Our school's making club wants a homemade robot that rides a skateboard, to stand in the entrance hall and be wheeled out at open days. It is a figure with head, body, arms and legs, standing sideways on its board as a skater does. It is pushed slowly by hand and does nothing under power. Pupils should see that it is put together from everyday cast-offs, and should be able to look into its body.

Visitors will touch it. They will turn its eyes, pull its hands, lean on its body and put a foot on the edge of the board. None of this may tip it over or leave it visibly bent. It lives indoors on hard, level floors, goes through ordinary doors and travels in an estate car with the figure taken off the board. The club has plain workshop machines and can send out for work it cannot do. Later repairs are done with hand tools.

| Need | Target or limit |
|---|---|
| Number | 1 a year |
| Floor space, everything included | at most 1300 x 600 mm |
| Height from the floor, everything included | at most 850 mm |
| Figure from soles to top of head | 500 to 650 mm |
| Mass | at most 12 kg |
| Pull on either hand, base held still | 100 N, down or sideways, no visible set |
| Load on top of the body | 100 N down |
| Load on the eyes | 50 N down |
| Eyes turned by hand | at least 15° each way, and they stay put |
| Push backwards at the top of the eyes | 20 N without tipping |
| Load on any edge of the board | 100 N down without tipping |
| Parking | wheels can be locked on a level floor |
| Taking the figure off its board | one screwdriver |

The designer's answer:

## What a visitor's hand does

Nothing is driven, so hands set the loads. Two cases govern: a 20 N push at the eyes, which tips the whole robot backwards, and 100 N sideways on a hand, which bends the body. I budget 8.6 kg, or 84 N, before ballast. With the mirror level, the eyes' top edge comes about 672 mm above the floor, so the wheels behind the figure's back must stand 20 × 672 / 84 = 160 mm behind the centre of mass.

## A board that must not lean

| Choice | Taken | Alternative, and why it loses |
|---|---|---|
| Running gear | four castors at the deck's edges | Skateboard trucks, about 240 mm wide. Before ballast the centre of mass lies 23 mm behind the board's centreline, leaving 97 mm: 84 × 97 / 672 = 12 N tips it, and with ballast (84 × 97 + 15 × 120) / 672 = 15 N. They also lean. |
| Body | four folded sheets, open front and back | One strip folded into a ring. It is about 1.3 m long, and the last bend closes round the brake's tool. |
| Left arm | root across the whole wall | A narrow shoulder with bolts 60 mm apart. Their pull from the forward lever rises from 73 to 162 N each. |
| Eyes | car interior mirror on a friction ball | A fixed plate. Visitors could not turn it. |

The board is 12 mm plywood, 1153 x 484 mm. Two fixed castors with brakes stand at the tail and two swivelling, locking ones at the nose. With the nose castors swung inward, the centre of mass before ballast is an estimated 161 mm ahead of the rear wheel line.

Twelve millimetres of board is little for a castor screw. A 15 mm riser between the board and each castor's plate gives the 25 mm screws 23 mm of wood.

Turned on end, the mirror reaches about 740 mm, where 84 × 161 / 740 = 18 N would tip the robot. A steel bar of 60 x 15 x 214 mm, 1.5 kg, is therefore screwed under the board on its centreline, between the sole screws and 184 mm ahead of the rear wheel line. Its four screws carry 4 N each, for which 10 mm of board is enough.

The strap that holds the robot to a wall is 25 mm webbing with a buckle. It loops round the roof on the left of the head, through the open body, to a closed hook in the wall at roof height. A 200 N pull forward at 740 mm puts less than 200 × 740 / 530 = 280 N on it; strap, hook and wall plug are bought for 500 N. None of the three is in the model yet; they must join the parts list before release. Half the pull bends the roof's front lip: 140 N × 15 mm over an estimated 55 mm of its length gives 160 MPa. Under a shove along the board the loop can slide some 120 mm before the head or the left wall stops it. That is 13° of lean, and the robot balances only near 60°.

## Legs that meet a folded body

Folded sheet scatters and pine moves, yet both soles must lie flat. One leg therefore locates the body and the other adjusts.

- **Right leg:** three 19 mm pine layers and a 6 mm packer, all with the grain along the foot so that they move alike. The torso's floor rests on the outer layer and on shoulders at the front of the middle and inner ones. Behind these shoulders the leg passes through an opening, and its inner layer is screwed to a folded tab.
- **Left leg:** two M5 bolts pass through 9 mm holes into nuts in the wall, giving 2 mm of adjustment each way. The torso stands 2 mm above the foot block, which catches it if the bolts slacken.

One dowel in a hole and one in a slot place the figure on the board. Four screws from below hold it.

## The body as a frame

The walls, roof and cheeks are 1.2 mm stainless 430. The floor is 1.5 mm, since it carries the right wall to the leg. Under 100 N at mid-span the 280 mm roof sees 100 × 280 / 4 = 7 N m; with a section modulus of about 180 mm³ that is 39 MPa. Two slotted cheeks brace the right wall to the floor.

A sideways pull of 100 N on the left hand acts 194 mm forward of the arm's four bolts and 130 mm above their centre. The worst bolt takes 100/4 + 19.4/(2 × 0.132) + 13.0/(2 × 0.073) = about 188 N. The bolts sit 66 mm from the wall's middle, beside its stiff lips.

The right arm has two M5 inserts in its inner face, so its outer face stays clean. A sideways pull loads one with 100 × 297 / 151 = 197 N, or an estimated 250 N once the arm's twist is added.

## Eyes that give way first

The mirror's ball holds 0.6 N m. Its top edge is 33 mm above the ball, so it tilts at 0.6 / 0.033 = 18 N, just before the tipping case. The casing and glass weigh 1.6 N and act less than 25 mm from the ball, under 0.04 N m, so the eyes stay where they are put. The neck's opening allows 20° each way.

The mirror's foot lies in a seat in the head's thick brow, with a steel plate behind. The head is bolted to the roof through its wedge-shaped underside.

## One of each: making the pieces

At one a year no mould or die pays.

| Pieces | Material | Process and what it asks |
|---|---|---|
| Board, risers | plywood | routed; board painted except where the risers are glued |
| Leg layers, packer, arms | pine | routed; inside corners suit the cutter |
| Torso walls, roof, cheeks, fitting base | stainless 430, 1.2 mm | laser and brake |
| Torso floor | stainless 430, 1.5 mm | laser and brake, kink folded last |
| Band, lug bracket | steel DC01, 2 mm | laser, bracket folded, painted |
| Ballast bar | steel S235JR flat, 60 x 15 mm | sawn, drilled, painted |
| Backing plate | stainless 430, 1.5 mm | laser |
| Head box, lid | PA12 | printed in nylon powder |
| Round fitting; mouth | acetal; beech | turned |
| Chin plate; label | aluminium; card | laser |

At each riveted lap of the torso's walls, roof, floor and cheeks the outer sheet has its holes from the blank. The inner one is drilled through them with the torso clamped square, so no pair of holes depends on a bend.

Bought parts include the mirror, castors, dowels, inserts, screws and rivets. The six clinch nuts are the hardened grade, because a nut must be harder than the stainless wall it is pressed into. Eight of the 27 rivets are blind, where no bucking bar reaches.

## Hair and twine

There is no supply. Wires stand in holes in the head's top as hair, and a cable tie inside holds the main tuft. Twine is knotted round head and body.

## Building it from right to left

1. Glue and screw each leg; complete the head with its mirror.
2. Rivet the right wall, band and cheeks to the floor.
3. Screw on the right leg and arm while the left side is open to a straight driver.
4. Add the fittings, left wall and roof.
5. Bolt on the left arm, then the left leg with both soles flat on the bench. Add the head and close its lid.
6. Fit risers, castors and ballast bar to the board, set the figure on its dowels and screw it down.

The left limbs come off from outside. The right ones later need a short offset driver through the open front or back, a price of outer faces without bolt heads.

## Check against the brief

| Target | Verdict |
|---|---|
| One a year | met; no tooling |
| Floor space | met: 1153 x 484 mm, about 526 mm wide with both nose brake pedals turned out; 1300 x 600 mm allowed |
| Height | met: about 740 mm to the hair, of 850 mm |
| Figure | met: about 580 mm to the head's top, between 500 and 650 mm |
| Mass | met by estimate: 10.1 kg budgeted with the ballast bar; the pieces may add up to 11.2 kg, still under the 12 kg limit. All must be weighed before release, the plywood board first; if the sum is over, the board needs a lighter plywood |
| 100 N on a hand | to be tested. Sideways, sharp corners of the torso's folds may yield locally, with an estimated set below 0.1 mm |
| 100 N on the body | to be tested: 39 MPa in the roof at mid-span, but the walls, floor and joints below it are not worked out |
| 50 N on the eyes | to be tested on the printed brow |
| Eyes turn 15° | met: 20° |
| 20 N at the eyes | to be tested, as the 161 mm is an estimate: with the mirror on end, (84 × 161 + 15 × 184) / 740 = 22 N; with it level, (84 × 161 + 15 × 184) / 672 = 24 N. A hard shove tips it in any case, so wherever it is left standing its back must be to a wall and its body strapped to a hook there |
| 100 N on the board's edge | met: worst at the nose, (84 × 353 + 15 × 363) / 245 = 143 N |
| Locking | met: all four wheels lock, so at a friction of 0.6 a push along the board may slide it from 0.6 × 99 = 59 N. The nose pair alone would slide from about 29 N, and a 100 N foot on the tail's tip leaves that pair only (84 × 352 + 15 × 342 − 100 × 203) / 705 = 20 N, so that without tail brakes the board could roll away. The tail pedals stand 19 mm inside the board's edge and are worked by hand |
| Figure off the board | met: four like screws from below, so one screwdriver |
| Doors and car | met: 526 mm wide passes a 700 mm doorway; the 1153 mm board and the figure, about 650 mm tall with its hair, fit an estate car with its rear seats folded |
| Repairs with hand tools | met: limbs, head and castors unscrew; the torso's rivets are drilled out and replaced by hand |
| Cast-offs on show, body open to view | the view is met, open front and back. The cast-offs stay open: the pieces are newly made or bought, and the club must be asked whether the look is enough or old parts should replace some |

design.py (build123d, millimetres) builds the pieces and their assembly, and ends with product, the parts list, where each made piece names the folder of its shop programs. Its other words: bodies: what moves as one, the first standing still; joins: how the copies of a body hold; joints: a tree, each at 0 in the pose drawn; holds_by: the pair that keeps a setting, or hand, or load; rolls: how it runs on the floor; cables: drawn only; order: each copy with the way it comes from, and how far; show: about six seconds of the product at work; set: formed after fitting; along: threaded on before the wire is fixed; in_place: wound, tied or threaded where it sits; yearly: how many are made in a year; spec: the ratings, loads, sizes and flows of such a product; turn: leaves its place by turning; drives: what moves each axis. Part 1 of 2:

FILE: design.py
"""Skateboard-riding scrap robot: a sheet-steel chassis on pine legs, with a car mirror for eyes. It has no drives."""
from math import asin, cos, degrees, radians, sin, tan

from build123d import *


# Board
BOARD_T = 12
BOARD_MID = (50, -70)
END_PITCH = 700  # between the centres of the round ends
NOSE_R, TAIL_R = 242, 211
OLD_HOLES = [(-276, 153), (-207, 189), (-181, -130), (-175, -203), (86, -68), (172, -213)]

# Running gear. The deck is twice as wide as a skateboard truck and must not lean under the figure, so it runs on
# bought castors at its edges: two fixed at the tail, with brakes, and two at the nose that steer and lock
TAIL_CASTOR, NOSE_CASTOR = (-358, 175), (365, 205)  # along and across the board, from its middle
CASTOR_H, CASTOR_TRAIL = 65, 18
CASTOR_PLATE, CASTOR_T, CASTOR_PITCH, CASTOR_HOLE = 50, 2, 38, 5  # top plate 50 x 50, holes 38 x 38
WHEEL_D, WHEEL_W, WHEEL_R, HUB_D, HUB_W = 50, 18, 3, 16, 21
AXLE_D, AXLE_HEAD_D, RACE_D, RACE_H, KINGPIN_D, KINGPIN_HEAD_D, CASTOR_PLAY = 6, 10, 36, 4, 8, 13, 0.1
AXLE_DROP = CASTOR_H - WHEEL_D / 2
FIXED_LEG = [(-20, 0, 0), (-7, -47, 8), (7, -47, 8), (20, 0, 0)]
SWIVEL_LEG = [(-34, -8, 3), (-26, -47, 8), (-13, -47, 8), (12, -14, 4), (12, -8, 0)]
PEDAL = [(-10, -8, 0), (-35, -8, 3), (-44, -14, 3), (-58, -14, 1), (-58, -17, 1), (-43, -17, 3), (-34, -11, 3), (-10, -11, 0)]
RISER_W, RISER_R, RISER_T, RISER_DOWELS = 64, 8, 15, [(-16, 0), (16, 0)]
CASTOR_PILOT_DEPTH = 8.5
DOWEL_D, DOWEL_L, DOWEL_HOLE, DOWEL_DEPTH = 6, 20, 6.1, 8
DECK_Z = CASTOR_H + RISER_T + BOARD_T

# Ballast: a steel bar under the board's centreline, between the sole screws
BALLAST_X, BALLAST_L, BALLAST_W, BALLAST_T = -16, 214, 60, 15
BALLAST_HOLES, BALLAST_PILOT_DEPTH = [(-90, -18), (-90, 18), (90, -18), (90, 18)], 10.5

# Screws and rivets: clearance holes, pilots and heads
CLEAR = {2.9: 3.2, 3.5: 3.9, 4: 4.5, 5: 5.5}
TAB_HOLE, ARM_HOLE, FLOAT_HOLE = 5.5, 7, 9  # wide under their washers, for the scatter of the folded torso and the pine's movement
PILOT = {2.9: 2.3, 3.5: 2.4, 4: 2.8, 4.2: 2.9}
PLASTIC_PILOT = 2.8  # for a 3.5 mm screw
SINK = {3.5: 7.2, 4: 8.2}
LEAD_IN = 0.5
RIVET_D, RIVET_HOLE = 3, 3.2
WASHER_T, ARM_WASHER_T, WIDE_WASHER_T = 0.8, 1, 1.5
NUT_AF, NUT_H, NUT_PLAY = 7, 3.2, 0.15  # ISO 10511 M4, in hexagon pockets
CLINCH_HOLE = 6.4  # self-clinching nut M5
INSERT_D, INSERT_L, INSERT_PILOT = 10, 12, 8  # DIN 7965 M5, screwed into the pine
LIMB_PILOT_DEPTH = 14.5
SOLE_PILOT_DEPTH = 28

# Legs: corners of each layer as (along the foot, height, radius)
PINE = 19
PACKER_T = 6
FOOT_L, FOOT_H = 160, 72
HIP_Z = 120
RIGHT_TOE = (-165, -129)
LEFT_HEEL = (197, 20)
SHIN, TENON_FRONT, TENON_TOP = 43, 66, 191
RIGHT_FOOT = [(SHIN, HIP_Z, 1), (SHIN, FOOT_H - 3, 10), (0, FOOT_H - 1, 2), (0, 0, 1), (FOOT_L, 0, 1)]
RIGHT_OUTER = [*RIGHT_FOOT, (146, HIP_Z, 1)]
RIGHT_TALL = [*RIGHT_FOOT, (FOOT_L, 176, 8), (150, TENON_TOP, 8), (TENON_FRONT, TENON_TOP, 2), (TENON_FRONT, HIP_Z, 5)]
PACKER = [(12, 0, 1), (155, 0, 1), (155, 170, 3), (72, 170, 2), (72, 112, 5), (52, 112, 1), (52, 62, 10), (12, 62, 2)]
TOE_GROOVE_W, TOE_GROOVE_DEPTH = 12, 10
RIGHT_LEG_SCREWS = [(32, 42), (128, 42), (98, 96)]
RIGHT_LEG_PILOT_DEPTH = 12
RIGHT_LEG_NAILS = [(53, 25), (143, 16)]
LEFT_FOOT_L, LEFT_INSTEP = 166, 70
LEFT_BLOCK = [(0, 0, 1), (FOOT_L, 0, 1), (FOOT_L, LEFT_INSTEP, 2), (0, LEFT_INSTEP, 1)]
LEFT_FOOT = [(0, 0, 1), (LEFT_FOOT_L, 0, 1), (LEFT_FOOT_L, LEFT_INSTEP, 2)]
LEFT_MIDDLE = [*LEFT_FOOT, (101, LEFT_INSTEP, 5), (99, 203, 6), (0, 203, 10)]
LEFT_OUTER = [*LEFT_FOOT, (113, LEFT_INSTEP, 5), (100, 198, 12), (0, 198, 10)]
LEFT_LEG_SCREWS = [(12, 13), (145, 51)]
LEFT_LEG_PILOT_DEPTH = 13
RIGHT_SOLE_SCREWS = {"middle": 60, "inner": 105}
LEFT_SOLE_SCREWS = {"middle": 120, "outer": 45}
SOLE_DOWEL_Y, SOLE_DOWEL_DEPTH, SOLE_SLOT_L = -45, 10, 11  # one dowel in a hole of the board, one in a slot
RIVET_RELIEF_D, RIVET_RELIEF_DEPTH = 10, 3

# Arms: corners as (along the arm, across it, radius); the right arm's "across" points downward
RIGHT_ARM = [(-38, -33, 40), (-47, 23, 26), (9, 40, 110), (120, 46, 200), (208, 37, 200), (291, 49, 60), (330, 5, 2),
             (296, 9, 32), (277, -13, 3),  # the thumb cut ends in a radius
             (318, -16, 68), (351, 10, 2), (330, -28, 40), (290, -37, 50), (236, -10, 60), (164, -2, 130),
             (92, -17, 60), (54, -53, 16)]
RIGHT_SHOULDER, RIGHT_ARM_DROOP = (320, -53), 27  # on the right wall: up, forward
RIGHT_ARM_SCREWS = [(236, 69), (320, -56)]  # in the right wall's front stile and top rail
LEFT_ROOT_END = -92  # the root spans the wall from lip to lip
LEFT_ARM = [(LEFT_ROOT_END, 0, 15), (67, 0, 20), (92, 24, 90), (132, 87, 36), (194, 106, 31), (197, 142, 3), (188, 149, 4),
            (195, 165, 10), (214, 171, 2), (207, 187, 17), (144, 183, 60), (95, 105, 19), (LEFT_ROOT_END, 107, 15)]
LEFT_ARM_ROOT = (-12, 219)  # y, z
LEFT_ARM_GRAIN = 45  # the grain runs up the forearm
LEFT_ARM_BOLTS_Z, LEFT_ARM_BOLTS_ACROSS = (236, 309), 66  # as near the wall's stiff lips as a nut can be clinched

# Torso
SHEET, BEND_R = 1.2, 1.2
FLOOR_T = 1.5  # also its inside radius; it carries the right wall to the leg
DEPTH, MID_Y = 154, -3
LIP, ROOF_LIP, FLANGE, FLANGE_W = 12, 16, 18, 147  # the end flanges run right up to the lips
RIVET_IN, RIVET_ACROSS = 7, 45
ROOF_RIVET_IN, RIGHT_ROOF_RIVETS = 12, (-57, 32, 60)  # the first lies under the head
ROOF_END_GAP, CORNER_RIVET_DOWN = 0.5, 10.5
LAP_PLAY = 0.5  # a side, between the roof's lips and the walls; the corner rivets draw the lips in
RIGHT_X, RIGHT_H, RIGHT_LEAN, RIGHT_HEM = -155, 335, 6, 1.5
LEFT_X = LEFT_HEEL[0] - 2 * PINE
ROOF_FALL = 4
WINDOWS, WINDOW_W, WINDOW_R = [(25, 142), (193, 309)], 128, 3
PORT, PORT_D = (326, -50), 20
KINK_X, FLOOR_FALL, KINK_GAP = -62, 12, 3
FLOOR_FLANGE, FLOOR_RIVET_UP, FLOOR_LIP, LIP_RIVET_UP = 24, 15, 14, 8.5
LEG_OPENING_Y, LEG_TAB_H, LEG_TAB_W = (-68, 35), 32, 91
RIGHT_HIP_SCREWS = [(-38, 140), (4, 140)]  # y, z
LEFT_HIP_BOLTS = [(4, 184), (-68, 184)]  # y, z
BAY_END_X, BAY_STEP_X, BAY_STEP_Z, BAY_TOP_Z = -16, -32, 140, 264
BAY_WALL_RIVETS, BAY_FLOOR_RIVETS, BAY_SLOPE_RIVET = (45, 120), (-122, -78), 17
SLOT_W, SLOT_L, SLOT_PAIR = 4, 15, 10
FRONT_SLOTS = [(x, z) for x in (-129, -94) for z in (149, 171)] + [(-126, 219), (-94, 219), (-94, 242)]  # x, z of each pair
REAR_SLOTS = [(x, z) for x in (-106, -64) for z in (210, 234)]
BAND_T, BAND_H = 2, 24

# Fittings on the torso's floor
BASE_AT, BASE_L, BASE_W, BASE_H = 126, 82, 26, 29
BASE_RIVETS = (-28, 28)
BASE_SLOTS, BASE_SLOT_L, BASE_SLOT_W = (15, 21), 68, 2
LUG_AT, LUG_TURN, LUG_TILT = (169, -34), -30, 17
LUG_LEAVES, LUG_H = [(-20, 39, 43), (28, 54, 34)], 31  # centre along, centre up, width
LUG_OPENINGS = [(-24, 34, 24), (31, 54, 18)]
LUG_TAB, LUG_TAB_SIZE, LUG_TAB_SLOT = (-27, 60), (8, 20), (8, 3)
LUG_WEB = [(-35, 5), (35, 5), (44, 45), (17, 38), (7, 28), (-36, 24)]
LUG_T, LUG_FOOT, LUG_FOOT_W, LUG_RIVETS = 2, 18, 70, [(-24, 11), (24, 11)]
SOCKET_AT, SOCKET_D, SOCKET_H, SOCKET_BORE, SOCKET_BORE_DEPTH, SOCKET_CHAMFER = (-16, 38), 34, 50, 22, 20, 1.5
SOCKET_PILOT, SOCKET_PILOT_DEPTH = PLASTIC_PILOT, 16

# Head
HEAD_W, HEAD_D, HEAD_H, HEAD_WALL, HEAD_R = 120, 84, 114, 2.5, 3
HEAD_ON_ROOF, HEAD_ROLL = (6, -65, 2.4), 8
WELL_AT, WELL_SIZE, HEAD_FLOOR = (69, 42), (88, 76), 3  # the hollow of its wedge-shaped foot
NECK_BOLTS = [(44, 42), (94, 42)]
NUT_BOSS_D, RIVET_POCKET_D, RIVET_POCKET_DEPTH = 13, 7, 2.3
LID_T, LID_LIP, LID_PLAY = 2.5, 2, 0.5
LID_BOSS_D, LID_BOSS_L, LID_BOSS_IN, LID_PILOT_DEPTH = 8, 12, 5.5, 9
LID_SCREWS = [(x, z) for x in (LID_BOSS_IN, HEAD_W - LID_BOSS_IN) for z in (24, 86)]
MOUTH_AT, MOUTH_D, MOUTH_L, MOUTH_END_R, MOUTH_SUNK = (64, 30), 10, 48, 4, 1.2
FACE_SCREW_AT, FACE_BOSS_D, FACE_BOSS_L = (35.5, MOUTH_AT[1]), 8, 10
PLATE_AT, PLATE_SIZE, PLATE_T, PLATE_TURN = (71, 4), (78, 14), 0.5, 3
LABEL_AT, LABEL_SIZE, LABEL_T = (29, 39), (23, 38), 0.5
TUFT_AT, TUFT_HOLE_D, HAIR_HOLE_D = (9, 40), 8, 3
TIE_D, TIE_T, TIE_W, TIE_LOCK = 7, 1, 2.5, 4  # under the head's top
HAIR_HOLES = [(24, 28), (17, 20), (6, 22), (41, 24), (69, 29)]
CABLE_AT, CABLE_HOLE_D = (22, 56), 5.5
FLEX_AT, FLEX_HOLE_D = (31, 13), 8.5
RED_WIRE_AT = (12, 90)  # in the left side

# Mirror: a car's interior mirror, bought complete
STEM_X, BALL_Z, STEM_REACH = 18, 90, 40
BALL_D, STEM_D, STEM_NECK_L, STEM_ROOT_D = 18, 8, 16, 13
SWIVEL = 20
MIRROR_TURN, MIRROR_ROLL, MIRROR_UP = 8, 1, 5
MIRROR_FACE = (207, 186, 56, 15)  # width below and above to the sharp corners, height, corner radius
CASING_WAIST, CASING_BACK = (186, 168, 47, 12), (140, 128, 34, 10)
CASING_Z = (2, 9, 15)  # back, waist, widest; forward from the ball's centre
GLASS_Z, GLASS_T = 19, 2
RIM_W, RIM_T, RIM_R = 5.5, 1.6, 1.4
SOCKET_BOSS = (28, 22, 11)
MOUNT_HOLES, MOUNT_EDGE, MOUNT_T = [(-8.5, 6), (0, -14), (8.5, 6)], 4.5, 6  # the foot has three M4 threads
# The foot lies in a seat in the brow, and a steel plate in a seat behind it spreads its bolts' load
BROW_W, BROW_H, BROW_T, SEAT_DEPTH, SEAT_PLAY, BACKING_T = 36, 48, 7.5, 1.5, 0.25, 1.5


def frame(origin, x_dir=(1, 0, 0), z_dir=(0, 0, 1)):
    return Plane(origin, x_dir, z_dir).location


def seat(place, point, out):
    """Where a screw or rivet bears: at point on place, with its head toward out."""
    return place * Plane(point, z_dir=out).location


def within(place, seats):
    return [place.inverse() * s for s in seats]


def points_on(place, seats):
    return [(s.position.X, s.position.Y) for s in within(place, seats)]


def setback(angle, t=SHEET, r=BEND_R):
    """From the start of a bend to its sharp outside corner."""
    return (r + t) * tan(radians(angle / 2))


SIDES = (-1, 1)
SQUARE = setback(90)
WEB = DEPTH - 2 * SQUARE
FLOOR_W = DEPTH + 2 * (FLOOR_T - SHEET)

# Places in the figure: z = 0 on the board, x toward the robot's left
FIGURE = Location((0, 0, DECK_Z), (0, 0, 5))
RIGHT_LAYERS = {name: frame((RIGHT_TOE[0] + x, RIGHT_TOE[1], 0), (0, 1, 0), (1, 0, 0))
                for name, x in dict(outer=0, middle=PINE, packer=2 * PINE, inner=2 * PINE + PACKER_T).items()}
RIGHT_LEG_X = RIGHT_TOE[0] + 3 * PINE + PACKER_T
LEFT_LAYERS = {name: frame((LEFT_HEEL[0] - k * PINE, LEFT_HEEL[1], 0), (0, -1, 0), (-1, 0, 0))
               for k, name in enumerate(("outer", "middle", "block"))}
RIGHT_WALL = Location((RIGHT_X, MID_Y, HIP_Z), (0, RIGHT_LEAN, 0)) * frame((0, 0, 0), (0, 0, 1), (1, 0, 0))
LEFT_WALL = frame((LEFT_X, MID_Y, FOOT_H), (0, 0, 1), (-1, 0, 0))
EAVE = (RIGHT_WALL * Pos(RIGHT_H, 0, 0)).position
ROOF_L = (LEFT_X - EAVE.X) / cos(radians(ROOF_FALL))
LEFT_H = EAVE.Z - ROOF_L * sin(radians(ROOF_FALL)) - FOOT_H
ROOF_TOP = Location(EAVE, (0, ROOF_FALL, 0)) * Pos(0, 0, SHEET)
ROOF = ROOF_TOP * Rot(180, 0, 0)
FLOOR = Pos(KINK_X, MID_Y, HIP_Z)
SLOPE = FLOOR * Rot(0, FLOOR_FALL, 0)
SLOPE_L = (LEFT_X - SHEET - KINK_X) / cos(radians(FLOOR_FALL))
FLAT_L = KINK_X - RIGHT_X - SHEET / cos(radians(RIGHT_LEAN))
FRONT_CHEEK = frame((0, MID_Y - DEPTH / 2 + SHEET, 0), (-1, 0, 0), (0, 1, 0))
REAR_CHEEK = frame((0, MID_Y + DEPTH / 2 - SHEET, 0), (1, 0, 0), (0, -1, 0))
BAND = RIGHT_WALL * Pos(RIGHT_HEM + BAND_H / 2, 0, -BAND_T)
BASE = SLOPE * Location((BASE_AT, SHEET + (BASE_W - DEPTH) / 2, FLOOR_T + BASE_H), (180, 0, 0))
LUG = SLOPE * Location((*LUG_AT, FLOOR_T), (0, 0, LUG_TURN))
SOCKET = LUG * Pos(*SOCKET_AT)
RIGHT_ARM_PLACE = RIGHT_WALL * Location((*RIGHT_SHOULDER, -PINE), (0, 0, 90 + RIGHT_ARM_DROOP))
LEFT_SHOULDER = frame((LEFT_X + PINE, *LEFT_ARM_ROOT), (0, -1, 0), (-1, 0, 0))
LEFT_ARM_PLACE = LEFT_SHOULDER * Rot(0, 0, LEFT_ARM_GRAIN)
HEAD = ROOF_TOP * Location(HEAD_ON_ROOF, (0, -HEAD_ROLL, 0))
NECK = ROOF_TOP * Pos(*HEAD_ON_ROOF[:2])
LID = HEAD * frame((HEAD_W / 2, HEAD_D + LID_T, HEAD_H / 2), (1, 0, 0), (0, -1, 0))
MOUTH = HEAD * frame((MOUTH_AT[0] - MOUTH_L / 2, MOUTH_SUNK - MOUTH_D / 2, MOUTH_AT[1]), (0, 1, 0), (1, 0, 0))
PLATE = HEAD * frame((PLATE_AT[0], 0, PLATE_AT[1]), (1, 0, 0), (0, -1, 0)) * Rot(0, 0, PLATE_TURN)
LABEL = HEAD * frame((0, *LABEL_AT), (0, -1, 0), (-1, 0, 0))
BROW = HEAD * frame((STEM_X, 0, BALL_Z), (1, 0, 0), (0, -1, 0))
MOUNT = BROW * Pos(0, 0, -SEAT_DEPTH)
BACKING = BROW * Pos(0, 0, -BROW_T)
BALL = BROW * Rot(0, MIRROR_TURN, 0) * Pos(0, 0, STEM_REACH)
MIRROR = BALL * Rot(0, 0, MIRROR_ROLL)
BOARD = Pos(*BOARD_MID, DECK_Z - BOARD_T)
BALLAST = BOARD * Location((BALLAST_X, 0, 0), (180, 0, 0))
CASTORS = [BOARD * Pos(x, side * y, -RISER_T) for x, y in (TAIL_CASTOR, NOSE_CASTOR) for side in SIDES]
FIXED, SWIVELS = CASTORS[:2], CASTORS[2:]
RISERS = [castor * Location((0, 0, RISER_T), (180, 0, 0)) for castor in CASTORS]
HUBS = [castor * Location((-trail, 0, -AXLE_DROP), (-90, 0, 0))
        for pair, trail in ((FIXED, 0), (SWIVELS, CASTOR_TRAIL)) for castor in pair]

# Rivets and screws
CORNER_RIVETS = [seat(ROOF, (s, side * (DEPTH / 2 + LAP_PLAY + SHEET), CORNER_RIVET_DOWN), (0, side, 0))
                 for s in (RIVET_IN - ROOF_END_GAP, ROOF_L - RIVET_IN + ROOF_END_GAP) for side in SIDES]
ROOF_RIVETS = [*(ROOF_TOP * Pos(ROOF_RIVET_IN, y) for y in RIGHT_ROOF_RIVETS),
               *(ROOF_TOP * Pos(ROOF_L - ROOF_RIVET_IN, side * RIVET_ACROSS) for side in SIDES)]
BAND_RIVETS = [seat(RIGHT_WALL, (FLOOR_RIVET_UP, side * RIVET_ACROSS, -BAND_T), (0, 0, -1)) for side in SIDES]
LEFT_FLOOR_RIVETS = [seat(LEFT_WALL, (FLOOR_RIVET_UP + 1, side * RIVET_ACROSS, 0), (0, 0, -1)) for side in SIDES]
BAY_RIVETS = {side: [*(seat(RIGHT_WALL, (h, -side * DEPTH / 2, RIVET_IN), (0, -side, 0)) for h in BAY_WALL_RIVETS),
                     *(seat(FLOOR, (x - KINK_X, side * FLOOR_W / 2, LIP_RIVET_UP), (0, side, 0)) for x in BAY_FLOOR_RIVETS),
                     seat(SLOPE, (BAY_SLOPE_RIVET, side * FLOOR_W / 2, LIP_RIVET_UP), (0, side, 0))]
              for side in SIDES}
BASE_RIVET_SEATS = [seat(SLOPE, (BASE_AT + s, -FLOOR_W / 2, LIP_RIVET_UP), (0, -1, 0)) for s in BASE_RIVETS]
LUG_RIVET_SEATS = [seat(LUG, (*p, LUG_T), (0, 0, 1)) for p in LUG_RIVETS]
# The outer piece of each lap has its rivet holes from the blank. The inner one is drilled through them after folding,
# with the torso clamped square, so that no pair of holes depends on a bend.
DRILLED = {"right wall": [*CORNER_RIVETS[:2], *ROOF_RIVETS[:3]], "left wall": [*CORNER_RIVETS[2:], *ROOF_RIVETS[3:]],
           "floor": [*BAND_RIVETS, *LEFT_FLOOR_RIVETS], "front cheek": BAY_RIVETS[-1], "rear cheek": BAY_RIVETS[1],
           "base": BASE_RIVET_SEATS}
SOCKET_SCREW = seat(SOCKET, (0, 0, -FLOOR_T), (0, 0, -1))
RIGHT_ARM_SEATS = [seat(RIGHT_WALL, (*p, SHEET), (0, 0, 1)) for p in RIGHT_ARM_SCREWS]
INSERTS = [s * Pos(0, 0, -SHEET) for s in RIGHT_ARM_SEATS]
LEFT_ARM_BOLTS = [(MID_Y + side * LEFT_ARM_BOLTS_ACROSS, z) for z in LEFT_ARM_BOLTS_Z for side in SIDES]
LEFT_ARM_SEATS = [seat(Pos(), (LEFT_X + PINE, *p), (1, 0, 0)) for p in LEFT_ARM_BOLTS]
RIGHT_HIP_SEATS = [seat(Pos(), (RIGHT_LEG_X + FLOOR_T, *p), (1, 0, 0)) for p in RIGHT_HIP_SCREWS]
LEFT_HIP_SEATS = [seat(Pos(), (LEFT_HEEL[0], *p), (1, 0, 0)) for p in LEFT_HIP_BOLTS]
CLINCH_NUTS = [seat(Pos(), (LEFT_X - SHEET, *p), (-1, 0, 0)) for p in LEFT_ARM_BOLTS + LEFT_HIP_BOLTS]
NAIL_SEATS = [seat(RIGHT_LAYERS["outer"], (*p, 0), (0, 0, -1)) for p in RIGHT_LEG_NAILS]
RIGHT_LEG_SEATS = [RIGHT_LAYERS["inner"] * Pos(*p, PINE) for p in RIGHT_LEG_SCREWS]
LEFT_LEG_SEATS = [LEFT_LAYERS["block"] * Pos(*p, PINE) for p in LEFT_LEG_SCREWS]
SOLE_SEATS = [seat(layers[name], (u, -BOARD_T, PINE / 2), (0, -1, 0))
              for layers, screws in ((RIGHT_LAYERS, RIGHT_SOLE_SCREWS), (LEFT_LAYERS, LEFT_SOLE_SCREWS))
              for name, u in screws.items()]
RIGHT_DOWEL_AT, LEFT_DOWEL_AT = SOLE_DOWEL_Y - RIGHT_TOE[1], LEFT_HEEL[1] - SOLE_DOWEL_Y
SOLE_DOWELS = [FIGURE * layers["middle"] * frame((u, SOLE_DOWEL_DEPTH, PINE / 2), (0, 0, 1), (0, -1, 0))
               for layers, u in ((RIGHT_LAYERS, RIGHT_DOWEL_AT), (LEFT_LAYERS, LEFT_DOWEL_AT))]
DOWELS = [riser * Pos(*p, -DOWEL_DEPTH) for riser in RISERS for p in RISER_DOWELS]
CASTOR_HOLES = [(u * CASTOR_PITCH / 2, v * CASTOR_PITCH / 2) for u in SIDES for v in SIDES]
CASTOR_SEATS = [riser * Pos(*p, RISER_T + CASTOR_T) for riser in RISERS for p in CASTOR_HOLES]
BALLAST_SEATS = [BALLAST * Pos(*p, BALLAST_T) for p in BALLAST_HOLES]
NECK_SEATS = [seat(NECK, (*p, -SHEET), (0, 0, -1)) for p in NECK_BOLTS]
NECK_NUTS = [NECK * Pos(*p, HEAD_FLOOR) for p in NECK_BOLTS]
LID_SEATS = [seat(HEAD, (x, HEAD_D + LID_T, z), (0, 1, 0)) for x, z in LID_SCREWS]
MOUNT_SEATS = [seat(BACKING, (*p, 0), (0, 0, -1)) for p in MOUNT_HOLES]
FACE_SCREW = seat(HEAD, (FACE_SCREW_AT[0], 0, FACE_SCREW_AT[1]), (0, -1, 0))


def outline(corners, plane=Plane.XY):
    """A closed outline through (u, v, radius) corners."""
    with BuildSketch(plane) as shape:
        with BuildLine():
            FilletPolyline([c[:2] for c in corners], radius=[c[2] for c in corners], close=True)
        make_face()
    return shape.sketch


def flange(start, way, angle, height, place=Pos(), t=SHEET, r=BEND_R):
    """The section of a flange that folds up from a web at start; height is measured from the sharp outside corner."""
    plane = Plane(place * frame(start, way, Vector(way).cross(Vector(0, 0, 1))))
    with BuildSketch(plane) as section:
        with BuildLine():
            outside = JernArc((0, 0), (1, 0), r + t, angle)
            inside = JernArc((0, t), (1, 0), r, angle)
            leg = (outside % 1) * (height - setback(angle, t, r))
            Polyline(outside @ 1, outside @ 1 + leg, inside @ 1 + leg, inside @ 1)
            Line((0, 0), (0, t))
        make_face()
    return section.sketch


def panel(x0, x1, width, place=Pos(), y=0):
    """A rectangle from x0 to x1."""
    with BuildSketch(Plane(place)) as shape:
        with Locations(((x0 + x1) / 2, y)):
            Rectangle(x1 - x0, width)
    return shape.sketch


def make_board():
    taper = degrees(asin((NOSE_R - TAIL_R) / END_PITCH))
    with BuildPart() as board:
        with BuildSketch():
            with BuildLine():
                nose = CenterArc((END_PITCH / 2, 0), NOSE_R, -90 - taper, 180 + 2 * taper)
                tail = CenterArc((-END_PITCH / 2, 0), TAIL_R, 90 + taper, 180 - 2 * taper)
                Line(nose @ 1, tail @ 0)
                Line(tail @ 1, nose @ 0)
            make_face()
        extrude(amount=BOARD_T)
        with Locations(*OLD_HOLES):
            Hole(CLEAR[4] / 2, BOARD_T)
        with Locations(*points_on(BOARD, [FIGURE * s for s in SOLE_SEATS])):
            Hole(FLOAT_HOLE / 2, BOARD_T)
        with Locations(*points_on(BOARD, SOLE_DOWELS[:1])):
            Hole(DOWEL_HOLE / 2, BOARD_T)
        with BuildSketch(Plane(within(BOARD, SOLE_DOWELS)[1])):
            SlotOverall(SOLE_SLOT_L, DOWEL_HOLE)
        extrude(amount=SOLE_DOWEL_DEPTH + BOARD_T, mode=Mode.SUBTRACT)
        with Locations(*points_on(BOARD, CASTOR_SEATS)):
            Hole(PILOT[4.2] / 2, CASTOR_PILOT_DEPTH)
        with Locations(*points_on(BOARD, BALLAST_SEATS)):
            Hole(PILOT[4.2] / 2, BALLAST_PILOT_DEPTH)
        with Locations(*points_on(BOARD, DOWELS)):
            Hole(DOWEL_HOLE / 2, DOWEL_DEPTH)
    return board.part


def make_riser():
    """A pad under the board that gives a castor's screws their depth."""
    with BuildPart() as riser:
        with BuildSketch():
            RectangleRounded(RISER_W, RISER_W, RISER_R)
        extrude(amount=RISER_T)
        with Locations(*RISER_DOWELS):
            Hole(DOWEL_HOLE / 2, RISER_T)
        with Locations(*CASTOR_HOLES):
            Hole(PILOT[4.2] / 2, RISER_T)
    return riser.part


def make_dowel():
    with BuildPart() as dowel:
        Cylinder(DOWEL_D / 2, DOWEL_L, align=(Align.CENTER, Align.CENTER, Align.MIN))
        chamfer(dowel.edges().filter_by(GeomType.CIRCLE), LEAD_IN)
    return dowel.part


def make_ballast_bar():
    """It keeps the robot from tipping backwards when the mirror is turned on end."""
    with BuildPart() as bar:
        with BuildSketch():
            Rectangle(BALLAST_L, BALLAST_W)
        extrude(amount=BALLAST_T)
        chamfer(bar.edges().group_by(Axis.Z)[-1], 1)
        with Locations(*BALLAST_HOLES):
            Hole(CASTOR_HOLE / 2, BALLAST_T)
    return bar.part


def castor_plate():
    with BuildPart() as plate:
        with BuildSketch():
            RectangleRounded(CASTOR_PLATE, CASTOR_PLATE, 5)
            with Locations(*CASTOR_HOLES):
                Circle(CASTOR_HOLE / 2, mode=Mode.SUBTRACT)
        extrude(amount=-CASTOR_T)
    return plate.part


def castor_legs(corners, trail):
    """Two legs with the wheel's axle riveted through them."""
    inside = HUB_W / 2 + CASTOR_PLAY
    with BuildPart() as legs:
        extrude(outline(corners, Plane.XZ.offset(inside)), CASTOR_T, dir=(0, -1, 0))
        with BuildSketch(Plane.XZ.offset(inside + CASTOR_T)):
            with Locations((-trail, -AXLE_DROP)):
                Circle(AXLE_HEAD_D / 2)
        extrude(amount=CASTOR_T / 2)
        with BuildSketch(Plane.XZ):
            with Locations((-trail, -AXLE_DROP)):
                Circle(AXLE_D / 2)
        extrude(amount=inside)
        mirror(about=Plane.XZ)
    return legs.part


def make_fixed_castor():
    """Its pedal locks the wheel."""
    with BuildPart() as castor:
        add(castor_plate())
        add(castor_legs(FIXED_LEG, 0))
        extrude(outline([(x + CASTOR_TRAIL, z, r) for x, z, r in PEDAL], Plane.XZ), HUB_W / 2 + CASTOR_PLAY, both=True)
    return castor.part


def make_swivel_plate():
    """The top plate with the upper ball race and the kingpin."""
    race, head = -CASTOR_T - RACE_H, -CASTOR_T - 2 * RACE_H - 2 * CASTOR_PLAY
    with BuildPart() as plate:
        add(castor_plate())
        add(turned([(0, -CASTOR_T), (RACE_D / 2, -CASTOR_T), (RACE_D / 2, race), (KINGPIN_D / 2, race), (KINGPIN_D / 2, head),
                    (KINGPIN_HEAD_D / 2, head), (KINGPIN_HEAD_D / 2, head - CASTOR_T), (0, head - CASTOR_T)]))
    return plate.part


def make_swivel_fork():
    """Its pedal locks wheel and swivel."""
    with BuildPart() as fork:
        with BuildSketch(Plane.XY.offset(-CASTOR_T - RACE_H - CASTOR_PLAY)):
            Circle(RACE_D / 2)
            Circle((KINGPIN_D + CASTOR_PLAY) / 2, mode=Mode.SUBTRACT)
        extrude(amount=-RACE_H)
        add(castor_legs(SWIVEL_LEG, CASTOR_TRAIL))
        extrude(outline(PEDAL, Plane.XZ), HUB_W / 2 + CASTOR_PLAY, both=True)
    return fork.part


def make_wheel():
    bore, web = (AXLE_D + CASTOR_PLAY) / 2, WHEEL_W / 2
    half = [(bore, HUB_W / 2, 0), (HUB_D / 2, HUB_W / 2, 0), (HUB_D / 2, web, 0), (WHEEL_D / 2, web, WHEEL_R)]
    with BuildPart() as wheel:
        revolve(outline([*half, *((u, -v, k) for u, v, k in reversed(half))], Plane.XZ), Axis.Z)
    return wheel.part


def make_right_leg_outer():
    """The torso's floor rests on this layer."""
    with BuildPart() as layer:
        extrude(outline(RIGHT_OUTER), PINE)
        with Locations(*[(*p, PINE) for p in RIGHT_LEG_SCREWS]):
            Hole(PILOT[4] / 2, RIGHT_LEG_PILOT_DEPTH)
    return layer.part


def make_right_leg_middle():
    with BuildPart() as layer:
        extrude(outline(RIGHT_TALL), PINE)
        extrude(panel(0, TOE_GROOVE_DEPTH, 2 * FOOT_H, Pos(0, FOOT_H / 2, PINE)), PACKER_T - TOE_GROOVE_W, mode=Mode.SUBTRACT)
        with Locations(*RIGHT_LEG_SCREWS):
            Hole(CLEAR[4] / 2, PINE)
        with Locations(Plane.XZ * Pos(RIGHT_SOLE_SCREWS["middle"], PINE / 2)):
            Hole(PILOT[4.2] / 2, SOLE_PILOT_DEPTH)
        with Locations(Plane.XZ * Pos(RIGHT_DOWEL_AT, PINE / 2)):
            Hole(DOWEL_HOLE / 2, SOLE_DOWEL_DEPTH)
    return layer.part


def make_leg_packer():
    """Set back between two layers, it leaves the groove down the shin and toe. Its grain runs with theirs, so all move alike."""
    with BuildPart() as packer:
        extrude(outline(PACKER), PACKER_T)
        with Locations(*RIGHT_LEG_SCREWS):
            Hole(CLEAR[4] / 2, PACKER_T)
    return packer.part


def make_right_leg_inner():
    with BuildPart() as layer:
        extrude(outline(RIGHT_TALL), PINE)
        with Locations(*[(*p, PINE) for p in RIGHT_LEG_SCREWS]):
            CounterSinkHole(CLEAR[4] / 2, SINK[4] / 2, PINE, 90)
        with Locations(*within(RIGHT_LAYERS["inner"], RIGHT_HIP_SEATS)):
            Hole(PILOT[4.2] / 2, FLOOR_T + LIMB_PILOT_DEPTH)
        with Locations(Plane.XZ * Pos(RIGHT_SOLE_SCREWS["inner"], PINE / 2)):
            Hole(PILOT[4.2] / 2, SOLE_PILOT_DEPTH)
    return layer.part


def make_left_foot_block():
    """It stands just clear of the torso, so that the soles can be set level; it catches the wall if the hip bolts slacken."""
    with BuildPart() as block:
        extrude(outline(LEFT_BLOCK), PINE)
        with Locations(*[(*p, PINE) for p in LEFT_LEG_SCREWS]):
            CounterSinkHole(CLEAR[3.5] / 2, SINK[3.5] / 2, PINE, 90)
    return block.part


def make_left_leg_middle():
    with BuildPart() as layer:
        extrude(outline(LEFT_MIDDLE), PINE)
        with Locations(*LEFT_LEG_SCREWS):
            Hole(CLEAR[3.5] / 2, PINE)
        with Locations(*points_on(LEFT_LAYERS["middle"], LEFT_HIP_SEATS)):
            Hole(FLOAT_HOLE / 2, PINE)
        with Locations(*within(LEFT_LAYERS["middle"], LEFT_FLOOR_RIVETS[:1])):
            Hole(RIVET_RELIEF_D / 2, RIVET_RELIEF_DEPTH)
        with Locations(Plane.XZ * Pos(LEFT_SOLE_SCREWS["middle"], PINE / 2)):
            Hole(PILOT[4.2] / 2, SOLE_PILOT_DEPTH)
        with Locations(Plane.XZ * Pos(LEFT_DOWEL_AT, PINE / 2)):
            Hole(DOWEL_HOLE / 2, SOLE_DOWEL_DEPTH)
    return layer.part


def make_left_leg_outer():
    with BuildPart() as layer:
        extrude(outline(LEFT_OUTER), PINE)
        with Locations(*[(*p, PINE) for p in LEFT_LEG_SCREWS]):
            Hole(PILOT[3.5] / 2, LEFT_LEG_PILOT_DEPTH)
        with Locations(*points_on(LEFT_LAYERS["outer"], LEFT_HIP_SEATS)):
            Hole(FLOAT_HOLE / 2, PINE)
        with Locations(Plane.XZ * Pos(LEFT_SOLE_SCREWS["outer"], PINE / 2)):
            Hole(PILOT[4.2] / 2, SOLE_PILOT_DEPTH)
    return layer.part


def make_right_arm():
    """Two threaded inserts in its inner face leave the outer one clean."""
    with BuildPart() as arm:
        extrude(outline(RIGHT_ARM), PINE, dir=(0, 0, 1))
        with Locations(*within(RIGHT_ARM_PLACE, INSERTS)):
            Hole(INSERT_PILOT / 2, LIMB_PILOT_DEPTH)
    return arm.part


def make_left_arm():
    with BuildPart() as arm:
        extrude(outline(LEFT_ARM, Plane.XY.rotated((0, 0, -LEFT_ARM_GRAIN))), PINE)
        with Locations(*within(LEFT_ARM_PLACE, LEFT_ARM_SEATS)):
            Hole(ARM_HOLE / 2, PINE)
    return arm.part


def make_right_wall():
    """A frame with two windows and a rail between them."""
    fold = 90 - RIGHT_LEAN + ROOF_FALL
    top = RIGHT_H - setback(fold)
    with BuildPart() as wall:
        extrude(panel(RIGHT_HEM, top, WEB), SHEET)
        for side in SIDES:
            extrude(flange(((RIGHT_HEM + top) / 2, side * WEB / 2, 0), (0, side, 0), 90, LIP), (top - RIGHT_HEM) / 2, both=True)
        extrude(flange((top, 0, 0), (1, 0, 0), fold, FLANGE), FLANGE_W / 2, both=True)
        with BuildSketch():
            for low, high in WINDOWS:
                with Locations(((low + high) / 2, 0)):
                    RectangleRounded(high - low, WINDOW_W, WINDOW_R)
        extrude(amount=SHEET, mode=Mode.SUBTRACT)
        rivets = [*DRILLED["right wall"], *BAND_RIVETS, *BAY_RIVETS[-1][:2], *BAY_RIVETS[1][:2]]
        with Locations(*within(RIGHT_WALL, rivets)):
            Hole(RIVET_HOLE / 2, 4)
        with Locations(*RIGHT_ARM_SCREWS):
            Hole(CLEAR[5] / 2, SHEET)
    return wall.part


def make_left_wall():
    fold = 90 - ROOF_FALL
    top = LEFT_H - setback(fold)
    with BuildPart() as wall:
        extrude(panel(0, top, WEB), SHEET)
        for side in SIDES:
            extrude(flange((top / 2, side * WEB / 2, 0), (0, side, 0), 90, LIP), top / 2, both=True)
        extrude(flange((top, 0, 0), (1, 0, 0), fold, FLANGE), FLANGE_W / 2, both=True)
        with Locations(PORT):
            Hole(PORT_D / 2, SHEET)
        with Locations(*within(LEFT_WALL, [*DRILLED["left wall"], *LEFT_FLOOR_RIVETS])):
            Hole(RIVET_HOLE / 2, 4)
        with Locations(*within(LEFT_WALL, CLINCH_NUTS)):
            Hole(CLINCH_HOLE / 2, SHEET)
    return wall.part


def make_roof():
    """A channel that laps over both walls."""
    web = WEB + 2 * (SHEET + LAP_PLAY)
    with BuildPart() as roof:
        extrude(panel(ROOF_END_GAP, ROOF_L - ROOF_END_GAP, web), SHEET)
        for side in SIDES:
            extrude(flange((ROOF_L / 2, side * web / 2, 0), (0, side, 0), 90, ROOF_LIP), ROOF_L / 2 - ROOF_END_GAP, both=True)
        with Locations(*within(ROOF, [*CORNER_RIVETS, *ROOF_RIVETS])):
            Hole(RIVET_HOLE / 2, 2)
        with Locations(*within(ROOF, NECK_SEATS)):
            Hole(CLEAR[4] / 2, 2)
    return roof.part


def make_floor():
    """Level over the right leg, which passes through it, and falling to the left foot."""
    slope, gauge = Rot(0, FLOOR_FALL, 0), dict(t=FLOOR_T, r=FLOOR_T)
    right_fold, left_fold, square = 90 + RIGHT_LEAN, 90 + FLOOR_FALL, setback(90, **gauge)
    right, left = setback(right_fold, **gauge) - FLAT_L, SLOPE_L - setback(left_fold, **gauge)
    web, kink = FLOOR_W - 2 * square, FLOOR_T * tan(radians(FLOOR_FALL / 2))
    tab = RIGHT_LEG_X - KINK_X + square
    opening_y, opening_w = sum(LEG_OPENING_Y) / 2 - MID_Y, LEG_OPENING_Y[1] - LEG_OPENING_Y[0]
    with BuildPart() as floor:
        extrude(panel(right, -kink, web), FLOOR_T)
        revolve(floor.faces().sort_by(Axis.X)[-1], Axis((-kink, 0, -FLOOR_T), (0, 1, 0)), FLOOR_FALL)
        extrude(panel(kink, left, web, slope), FLOOR_T)
        for place, x0, x1 in ((Pos(), LIP + 2 - FLAT_L, -KINK_GAP), (slope, KINK_GAP, SLOPE_L - LIP - 3)):
            for side in SIDES:
                extrude(flange(((x0 + x1) / 2, side * web / 2, 0), (0, side, 0), 90, FLOOR_LIP, place, **gauge), (x1 - x0) / 2, both=True)
        extrude(flange((right, 0, 0), (-1, 0, 0), right_fold, FLOOR_FLANGE, **gauge), FLANGE_W / 2, both=True)
        extrude(flange((left, 0, 0), (1, 0, 0), left_fold, FLOOR_FLANGE, slope, **gauge), FLANGE_W / 2, both=True)
        extrude(panel(RIGHT_TOE[0] + PINE - KINK_X - 1, tab, opening_w, y=opening_y), FLOOR_T, mode=Mode.SUBTRACT)
        extrude(flange((tab, opening_y, 0), (-1, 0, 0), 90, LEG_TAB_H, **gauge), LEG_TAB_W / 2, both=True)
        rivets = [*DRILLED["floor"], *BAY_RIVETS[-1][2:], *BAY_RIVETS[1][2:], *BASE_RIVET_SEATS, *LUG_RIVET_SEATS]
        with Locations(*within(FLOOR, rivets)):
            Hole(RIVET_HOLE / 2, 5)
        with Locations(*within(FLOOR, RIGHT_HIP_SEATS)):
            Hole(TAB_HOLE / 2, 2)
        with Locations(*within(FLOOR, [SOCKET_SCREW])):
            Hole(CLEAR[3.5] / 2, 2)
    return floor.part


def cheek(place, side, pairs):
    """A slotted side of the bay round the right leg; side is -1 in front and 1 behind."""
    low, end = HIP_Z + 2 * FLOOR_T + 0.5, BAY_END_X - SQUARE
    wall_x = lambda z: RIGHT_X + SQUARE + 0.3 + (z - HIP_Z) * tan(radians(RIGHT_LEAN))
    toe = low - (BAY_STEP_X - KINK_X) * tan(radians(FLOOR_FALL))
    corners = [(wall_x(low), low, 1), (KINK_X, low, 10), (BAY_STEP_X, toe, 2), (BAY_STEP_X, BAY_STEP_Z, 3), (end, BAY_STEP_Z, 0),
               (end, BAY_TOP_Z, 0), (wall_x(BAY_TOP_Z), BAY_TOP_Z, 1)]
    with BuildPart() as plate:
        extrude(outline([(side * x, z, r) for x, z, r in corners]), SHEET, dir=(0, 0, 1))
        extrude(flange((side * end, (BAY_STEP_Z + BAY_TOP_Z) / 2, 0), (side, 0, 0), 90, LIP), (BAY_TOP_Z - BAY_STEP_Z) / 2, both=True)
        with BuildSketch():
            with Locations(*[(side * x, z) for x, z in pairs]):
                with GridLocations(SLOT_PAIR, 0, 2, 1):
                    SlotOverall(SLOT_L, SLOT_W, rotation=90)
        extrude(amount=SHEET, mode=Mode.SUBTRACT)
        with Locations(*within(place, BAY_RIVETS[side])):
            Hole(RIVET_HOLE / 2, 3)
    return plate.part


def make_front_cheek():
    return cheek(FRONT_CHEEK, -1, FRONT_SLOTS)


def make_rear_cheek():
    return cheek(REAR_CHEEK, 1, REAR_SLOTS)


def make_band():
    with BuildPart() as band:
        with BuildSketch():
            RectangleRounded(BAND_H, DEPTH, 1.5)
        extrude(amount=BAND_T)
        with Locations(*within(BAND, BAND_RIVETS)):
            Hole(RIVET_HOLE / 2, BAND_T)
    return band.part


def make_fitting_base():
    """An upturned channel, riveted inside the floor's front lip."""
    web = BASE_W - 2 * SQUARE
    with BuildPart() as base:
        extrude(panel(-BASE_L / 2, BASE_L / 2, web), SHEET)
        extrude(flange((0, web / 2, 0), (0, 1, 0), 90, BASE_H - FLOOR_T - 0.2), BASE_L / 2, both=True)
        extrude(flange((0, -web / 2, 0), (0, -1, 0), 90, BASE_H), BASE_L / 2, both=True)
        with BuildSketch(Plane.XZ.offset(-BASE_W / 2)):
            with Locations(*[(0, BASE_H - h) for h in BASE_SLOTS]):
                SlotOverall(BASE_SLOT_L, BASE_SLOT_W)
        extrude(amount=SHEET, mode=Mode.SUBTRACT)
        with Locations(*within(BASE, BASE_RIVET_SEATS)):
            Hole(RIVET_HOLE / 2, 3)
    return base.part


def make_lug_bracket():
    """Two pale rectangular leaves with round openings; the larger has a slotted tab."""
    bend = setback(90, LUG_T, LUG_T)
    with BuildPart() as bracket:
        extrude(panel(-LUG_FOOT_W / 2, LUG_FOOT_W / 2, LUG_FOOT - bend, y=(LUG_FOOT + bend) / 2), LUG_T)
        extrude(flange((0, bend, 0), (0, -1, 0), 90, LUG_WEB[0][1], t=LUG_T, r=LUG_T), LUG_FOOT_W / 2, both=True)
        with BuildSketch(Plane.XZ):
            Polygon(*LUG_WEB, align=None)
            for u, v, width in LUG_LEAVES:
                with Locations((u, v)):
                    RectangleRounded(width, LUG_H, 2, rotation=LUG_TILT)
            with Locations(Location(LUG_TAB, LUG_TILT)):
                RectangleRounded(*LUG_TAB_SIZE, 2)
                with Locations((0, 3)):
                    SlotOverall(*LUG_TAB_SLOT, rotation=90, mode=Mode.SUBTRACT)
            for u, v, d in LUG_OPENINGS:
                with Locations((u, v)):
                    Circle(d / 2, mode=Mode.SUBTRACT)
        extrude(amount=-LUG_T)
        with Locations(*LUG_RIVETS):
            Hole(RIVET_HOLE / 2, LUG_T)
    return bracket.part


def make_round_fitting():
    with BuildPart() as fitting:
        Cylinder(SOCKET_D / 2, SOCKET_H, align=(Align.CENTER, Align.CENTER, Align.MIN))
        chamfer(fitting.edges().filter_by(GeomType.CIRCLE), SOCKET_CHAMFER)
        with Locations((0, 0, SOCKET_H)):
            Hole(SOCKET_BORE / 2, SOCKET_BORE_DEPTH)
        Hole(SOCKET_PILOT / 2, SOCKET_PILOT_DEPTH)
    return fitting.part


def mount_outline(plane, play=0):
    """The three-cornered outline of the mirror's foot."""
    with BuildSketch(plane) as shape:
        Polygon(*MOUNT_HOLES, align=None)
        offset(amount=MOUNT_EDGE + play)
    return shape.sketch


def make_head_box():
    """Open at the back; its underside is cut to the sloping roof. Its thick brow seats the mirror's foot."""
    brow, backing = (Plane(place) for place in within(HEAD, [BROW, BACKING]))
    roof = Plane(within(HEAD, [NECK])[0])
    below = HEAD_H / 4
    with BuildPart() as box:
        with Locations((0, 0, -below)):
            Box(HEAD_W, HEAD_D, HEAD_H + below, align=Align.MIN)
        fillet(box.edges() - box.edges().group_by(Axis.Y)[-1], HEAD_R)
        split(bisect_by=roof)
        with Locations((HEAD_WALL, HEAD_WALL, HEAD_WALL)):
            Box(HEAD_W - 2 * HEAD_WALL, HEAD_D, HEAD_H - 2 * HEAD_WALL, align=Align.MIN, mode=Mode.SUBTRACT)
        with BuildSketch(roof.offset(HEAD_FLOOR)):
            with Locations(WELL_AT):
                RectangleRounded(*WELL_SIZE, HEAD_R)
        extrude(amount=below, mode=Mode.SUBTRACT)
        with Locations((HEAD_WALL, HEAD_WALL, HEAD_H - BROW_H)):
            Box(BROW_W - HEAD_WALL, BROW_T - HEAD_WALL, BROW_H - HEAD_WALL, align=Align.MIN)
        extrude(mount_outline(brow, SEAT_PLAY), -SEAT_DEPTH, mode=Mode.SUBTRACT)
        extrude(mount_outline(backing, SEAT_PLAY), BACKING_T, mode=Mode.SUBTRACT)
        with BuildSketch(Plane.XZ.offset(-FACE_BOSS_L)):
            with Locations(FACE_SCREW_AT):
                Circle(FACE_BOSS_D / 2)
        extrude(amount=FACE_BOSS_L - HEAD_WALL)
        with BuildSketch(roof.offset(HEAD_FLOOR)):
            with Locations(*NECK_BOLTS):
                Circle(NUT_BOSS_D / 2)
                RegularPolygon(NUT_AF / 2 + NUT_PLAY, 6, major_radius=False, mode=Mode.SUBTRACT)
        extrude(amount=NUT_H)
        with BuildSketch(Plane.XZ.offset(-HEAD_D)):
            with Locations(*LID_SCREWS):
                Circle(LID_BOSS_D / 2)
        extrude(amount=LID_BOSS_L)
        with Locations(*within(HEAD, LID_SEATS)):
            Hole(PILOT[2.9] / 2, LID_T + LID_PILOT_DEPTH)
        with Locations(*within(HEAD, [*NECK_SEATS, *MOUNT_SEATS])):
            Hole(CLEAR[4] / 2, BROW_T)
        with Locations(*within(HEAD, ROOF_RIVETS[:1])):
            Hole(RIVET_POCKET_D / 2, RIVET_POCKET_DEPTH)
        with Locations(*within(HEAD, [FACE_SCREW])):
            Hole(PLASTIC_PILOT / 2, FACE_BOSS_L)
        with Locations(*within(HEAD, [MOUTH * Pos(0, 0, MOUTH_L / 2)])):
            Cylinder(MOUTH_D / 2 + 0.02, MOUTH_L - 2, mode=Mode.SUBTRACT)
        for d, spots in ((TUFT_HOLE_D, [TUFT_AT]), (HAIR_HOLE_D, HAIR_HOLES), (CABLE_HOLE_D, [CABLE_AT]), (FLEX_HOLE_D, [FLEX_AT])):
            with Locations(*[(*p, HEAD_H) for p in spots]):
                Hole(d / 2, HEAD_WALL)
        with Locations(Plane.YZ.offset(HEAD_W) * Pos(*RED_WIRE_AT)):
            Hole(HAIR_HOLE_D / 2, HEAD_WALL)
    return box.part


def make_head_lid():
    inside = HEAD_W - 2 * (HEAD_WALL + LID_PLAY), HEAD_H - 2 * (HEAD_WALL + LID_PLAY)
    screws = [(x - HEAD_W / 2, z - HEAD_H / 2) for x, z in LID_SCREWS]
    with BuildPart() as lid:
        with BuildSketch():
            RectangleRounded(HEAD_W, HEAD_H, HEAD_R)
        extrude(amount=LID_T)
        chamfer(lid.edges().group_by(Axis.Z)[0], 1)
        with BuildSketch(Plane.XY.offset(LID_T)):
            RectangleRounded(*inside, HEAD_R)
            RectangleRounded(inside[0] - 2 * LID_LIP, inside[1] - 2 * LID_LIP, 1, mode=Mode.SUBTRACT)
            with Locations(*screws):
                Rectangle(LID_BOSS_D + 2, LID_BOSS_D + 2, mode=Mode.SUBTRACT)
        extrude(amount=LID_LIP)
        chamfer(lid.edges().group_by(Axis.Z)[-1], LEAD_IN)
        with Locations(*screws):
            Hole(CLEAR[2.9] / 2, LID_T)
    return lid.part


def make_mouth():
    with BuildPart() as peg:
        Cylinder(MOUTH_D / 2, MOUTH_L, align=(Align.CENTER, Align.CENTER, Align.MIN))
        fillet(peg.edges().filter_by(GeomType.CIRCLE), MOUTH_END_R)
    return peg.part


def tag(size, thickness):
    with BuildPart() as plate:
        with BuildSketch():
            RectangleRounded(*size, 1)
        extrude(amount=thickness)
    return plate.part


def make_chin_plate():
    return tag(PLATE_SIZE, PLATE_T)


def make_label():
    return tag(LABEL_SIZE, LABEL_T)


def make_hair_tie():
    """A cable tie round the tuft keeps it from being pulled out."""
    with BuildPart() as tie:
        with BuildSketch():
            Circle(TIE_D / 2 + TIE_T)
            with Locations(((TIE_D + TIE_LOCK) / 2, 0)):
                Rectangle(TIE_LOCK, TIE_LOCK)
            Circle(TIE_D / 2, mode=Mode.SUBTRACT)
        extrude(amount=TIE_W)
    return tie.part


def make_backing_plate():
    with BuildPart() as plate:
        extrude(mount_outline(Plane.XY), BACKING_T)
        with Locations(*MOUNT_HOLES):
            Hole(CLEAR[4] / 2, BACKING_T)
    return plate.part


def make_mirror_stem():
    """Foot, stem and ball are one casting."""
    ball = Plane(within(MOUNT, [BALL])[0])
    root = MOUNT_T / 2 - STEM_REACH
    with BuildPart() as stem:
        extrude(mount_outline(Plane.XY), MOUNT_T)
        chamfer(stem.edges().group_by(Axis.Z)[0], LEAD_IN)
        with Locations(*MOUNT_HOLES):
            Hole(2, MOUNT_T)
        with Locations(ball):
            add(turned([(0, root), (STEM_ROOT_D / 2, root), (STEM_D / 2, -STEM_NECK_L), (STEM_D / 2, 0), (0, 0)]))
            Sphere(BALL_D / 2)
    return stem.part


def mirror_section(size, z, inset=0):
    below, above, high, r = size
    corners = [(-below / 2, -high / 2), (below / 2, -high / 2), (above / 2, high / 2), (-above / 2, high / 2)]
    with BuildSketch(Plane.XY.offset(z)) as section:
        add(outline([(u, v + MIRROR_UP, r) for u, v in corners]))
        if inset:
            offset(amount=-inset)
    return section.sketch

def make_mirror_casing():
    """The ball is gripped in its back, where the neck has room to swivel."""
    back, waist, widest = CASING_Z
    boss_d, nose_d, boss_h = SOCKET_BOSS
    neck = STEM_D / 2 / cos(radians(SWIVEL)) + 0.05
    with BuildPart() as casing:
        loft([mirror_section(CASING_BACK, back), mirror_section(CASING_WAIST, waist), mirror_section(MIRROR_FACE, widest)], ruled=True)
        extrude(mirror_section(MIRROR_FACE, widest), GLASS_Z + GLASS_T + RIM_T - widest)
        fillet(casing.edges().group_by(Axis.Z)[-1], RIM_R)
        extrude(mirror_section(MIRROR_FACE, GLASS_Z, RIM_W), GLASS_T + RIM_T, mode=Mode.SUBTRACT)
        with Locations((0, 0, -boss_h)):
            Cone(nose_d / 2, boss_d / 2, boss_h + back, align=(Align.CENTER, Align.CENTER, Align.MIN))
        Sphere(BALL_D / 2, mode=Mode.SUBTRACT)
        Cone(neck + boss_h * tan(radians(SWIVEL)), neck, boss_h, align=(Align.CENTER, Align.CENTER, Align.MAX), mode=Mode.SUBTRACT)
    return casing.part


def make_mirror_glass():
    with BuildPart() as glass:
        extrude(mirror_section(MIRROR_FACE, GLASS_Z, RIM_W), GLASS_T)
    return glass.part


def make_ring(bore, outside, thickness):
    with BuildPart() as ring:
        with BuildSketch():
            Circle(outside / 2)
            Circle(bore / 2, mode=Mode.SUBTRACT)
        extrude(amount=thickness)
    return ring.part


def turned(points):
    """A standard part from its half section, as (radius, z)."""
    with BuildPart() as part:
        with BuildSketch(Plane.XZ):
            Polygon(*points, align=None)
        revolve(axis=Axis.Z)
    return part.part


def make_rivet(grip):
    head = [(2.6, 0), (2.3, 0.9), (1.3, 1.6), (0, 1.8)]
    return turned([(RIVET_D / 2, 0), *head, *[(r, -grip - z) for r, z in reversed(head)], (RIVET_D / 2, -grip)])


def make_blind_rivet(grip):
    """As set, with its mandrel broken off: for the places that no bucking bar reaches."""
    head = [(0, 0), (0.9, 0), (0.9, 1), (2, 0.8), (3, 0.2), (3, 0), (RIVET_D / 2, 0)]
    bulb = [(RIVET_D / 2, 0), (2.2, 0), (2.2, 1.2), (RIVET_D / 2, 2), (0, 2)]
    return turned([*head, *[(r, -grip - z) for r, z in bulb]])


def make_pan_screw(d, length, head_d, head_h, point):
    shank = [(0, -length), (0.1 * d if point else 0.4 * d, -length), (d / 2, -length + (0.8 if point else 0.12) * d), (d / 2, 0)]
    with BuildPart() as screw:
        add(turned([*shank, (head_d / 2, 0), (head_d / 2, 0.5 * head_h), (0.32 * head_d, head_h), (0, head_h)]))
        with Locations((0, 0, head_h)):
            for turn in (0, 90):
                Box(0.5 * head_d, 0.2 * d, head_h, rotation=(0, 0, turn), mode=Mode.SUBTRACT)
    return screw.part


def make_tapping_screw(d, length):
    return make_pan_screw(d, length, 1.9 * d, 0.83 * d, True)


def make_clinch_nut():
    return turned([(2.5, -0.9), (CLINCH_HOLE / 2, -0.9), (CLINCH_HOLE / 2, 0), (4.35, 0), (4.35, 2), (2.5, 2)])


def make_insert():
    return turned([(2.5, 0), (2.5, -INSERT_L), (INSERT_PILOT / 2, -INSERT_L), (INSERT_D / 2, 1 - INSERT_L), (INSERT_D / 2, 0)])


def make_nail(d, length):
    return turned([(0, -length), (d / 2, 2 * d - length), (d / 2, 0), (1.2 * d, 0), (1.2 * d, 0.3 * d), (0, 0.3 * d)])


def make_wood_screw(d, length):
    with BuildPart() as screw:
        add(turned([(0, -length), (0.04 * d, -length), (d / 2, 1.2 * d - length), (d / 2, -d / 2), (d, 0), (0, 0)]))
        for turn in (0, 90):
            Box(d, 0.2 * d, 0.8 * d, rotation=(0, 0, turn), mode=Mode.SUBTRACT)
    return screw.part


def make_lock_nut(d, flats, high, collar):
    with BuildPart() as nut:
        with BuildSketch():
            RegularPolygon(flats / 2, 6, major_radius=False)
        extrude(amount=high)
        with Locations((0, 0, high + collar / 2)):
            Cone(0.47 * flats, 0.4 * flats, collar)
        Hole(d / 2, high + collar)
    return nut.part


if __name__ == "__main__":
    riser, dowel, wheel = make_riser(), make_dowel(), make_wheel()
    fixed_castor, swivel_plate, swivel_fork = make_fixed_castor(), make_swivel_plate(), make_swivel_fork()
    rivet, floor_rivet = make_rivet(2 * SHEET), make_rivet(FLOOR_T + SHEET)
    blind_rivet, corner_rivet = make_blind_rivet(FLOOR_T + SHEET), make_blind_rivet(2 * SHEET + LAP_PLAY)
    lug_rivet, band_rivet = make_rivet(FLOOR_T + LUG_T), make_rivet(FLOOR_T + SHEET + BAND_T)
    washer, arm_washer, wide_washer = make_ring(4.3, 9, WASHER_T), make_ring(5.3, 10, ARM_WASHER_T), make_ring(5.3, 20, WIDE_WASHER_T)
    lid_screw = make_tapping_screw(2.9, 9.5)
    hip_screw, castor_screw, sole_screw = (make_tapping_screw(4.2, length) for length in (16, 25, 38))
    leg_screw, foot_screw, nail = make_wood_screw(4, 55), make_wood_screw(3.5, 50), make_nail(1.6, 30)
    neck_bolt, mirror_bolt = (make_pan_screw(4, length, 8, 3.1, False) for length in (10, 12))
    arm_screw, arm_bolt, hip_bolt = (make_pan_screw(5, length, 9.5, 3.7, False) for length in (12, 25, 45))
    neck_nut, clinch_nut, insert = make_lock_nut(4, NUT_AF, NUT_H, 1.8), make_clinch_nut(), make_insert()
    on_wide_washer = Pos(0, 0, WIDE_WASHER_T)
    rivet_seats = [*BAY_RIVETS[-1][:2], *BAY_RIVETS[1][:2], *ROOF_RIVETS]
    floor_seats = [*BAY_RIVETS[-1][2:], *BAY_RIVETS[1][2:]]
    assembly = Compound(children=[
        BOARD * make_board(),  # Board-1
        *[place * riser for place in RISERS],  # Riser
        *[place * dowel for place in DOWELS + SOLE_DOWELS],  # Dowel
        *[place * fixed_castor for place in FIXED],  # Fixed castor
        *[place * wheel for place in HUBS[:2]],  # Tail wheel
        *[place * swivel_plate for place in SWIVELS],  # Swivel plate
        *[place * swivel_fork for place in SWIVELS],  # Swivel fork
        *[place * wheel for place in HUBS[2:]],  # Nose wheel
        BALLAST * make_ballast_bar(),  # Ballast bar-1
        *[place * castor_screw for place in CASTOR_SEATS + BALLAST_SEATS],  # Castor screw
        FIGURE * RIGHT_LAYERS["outer"] * make_right_leg_outer(),  # Right leg outer-1
        FIGURE * RIGHT_LAYERS["middle"] * make_right_leg_middle(),  # Right leg middle-1
        FIGURE * RIGHT_LAYERS["packer"] * make_leg_packer(),  # Leg packer-1
        FIGURE * RIGHT_LAYERS["inner"] * make_right_leg_inner(),  # Right leg inner-1
        *[FIGURE * place * leg_screw for place in RIGHT_LEG_SEATS],  # Leg screw
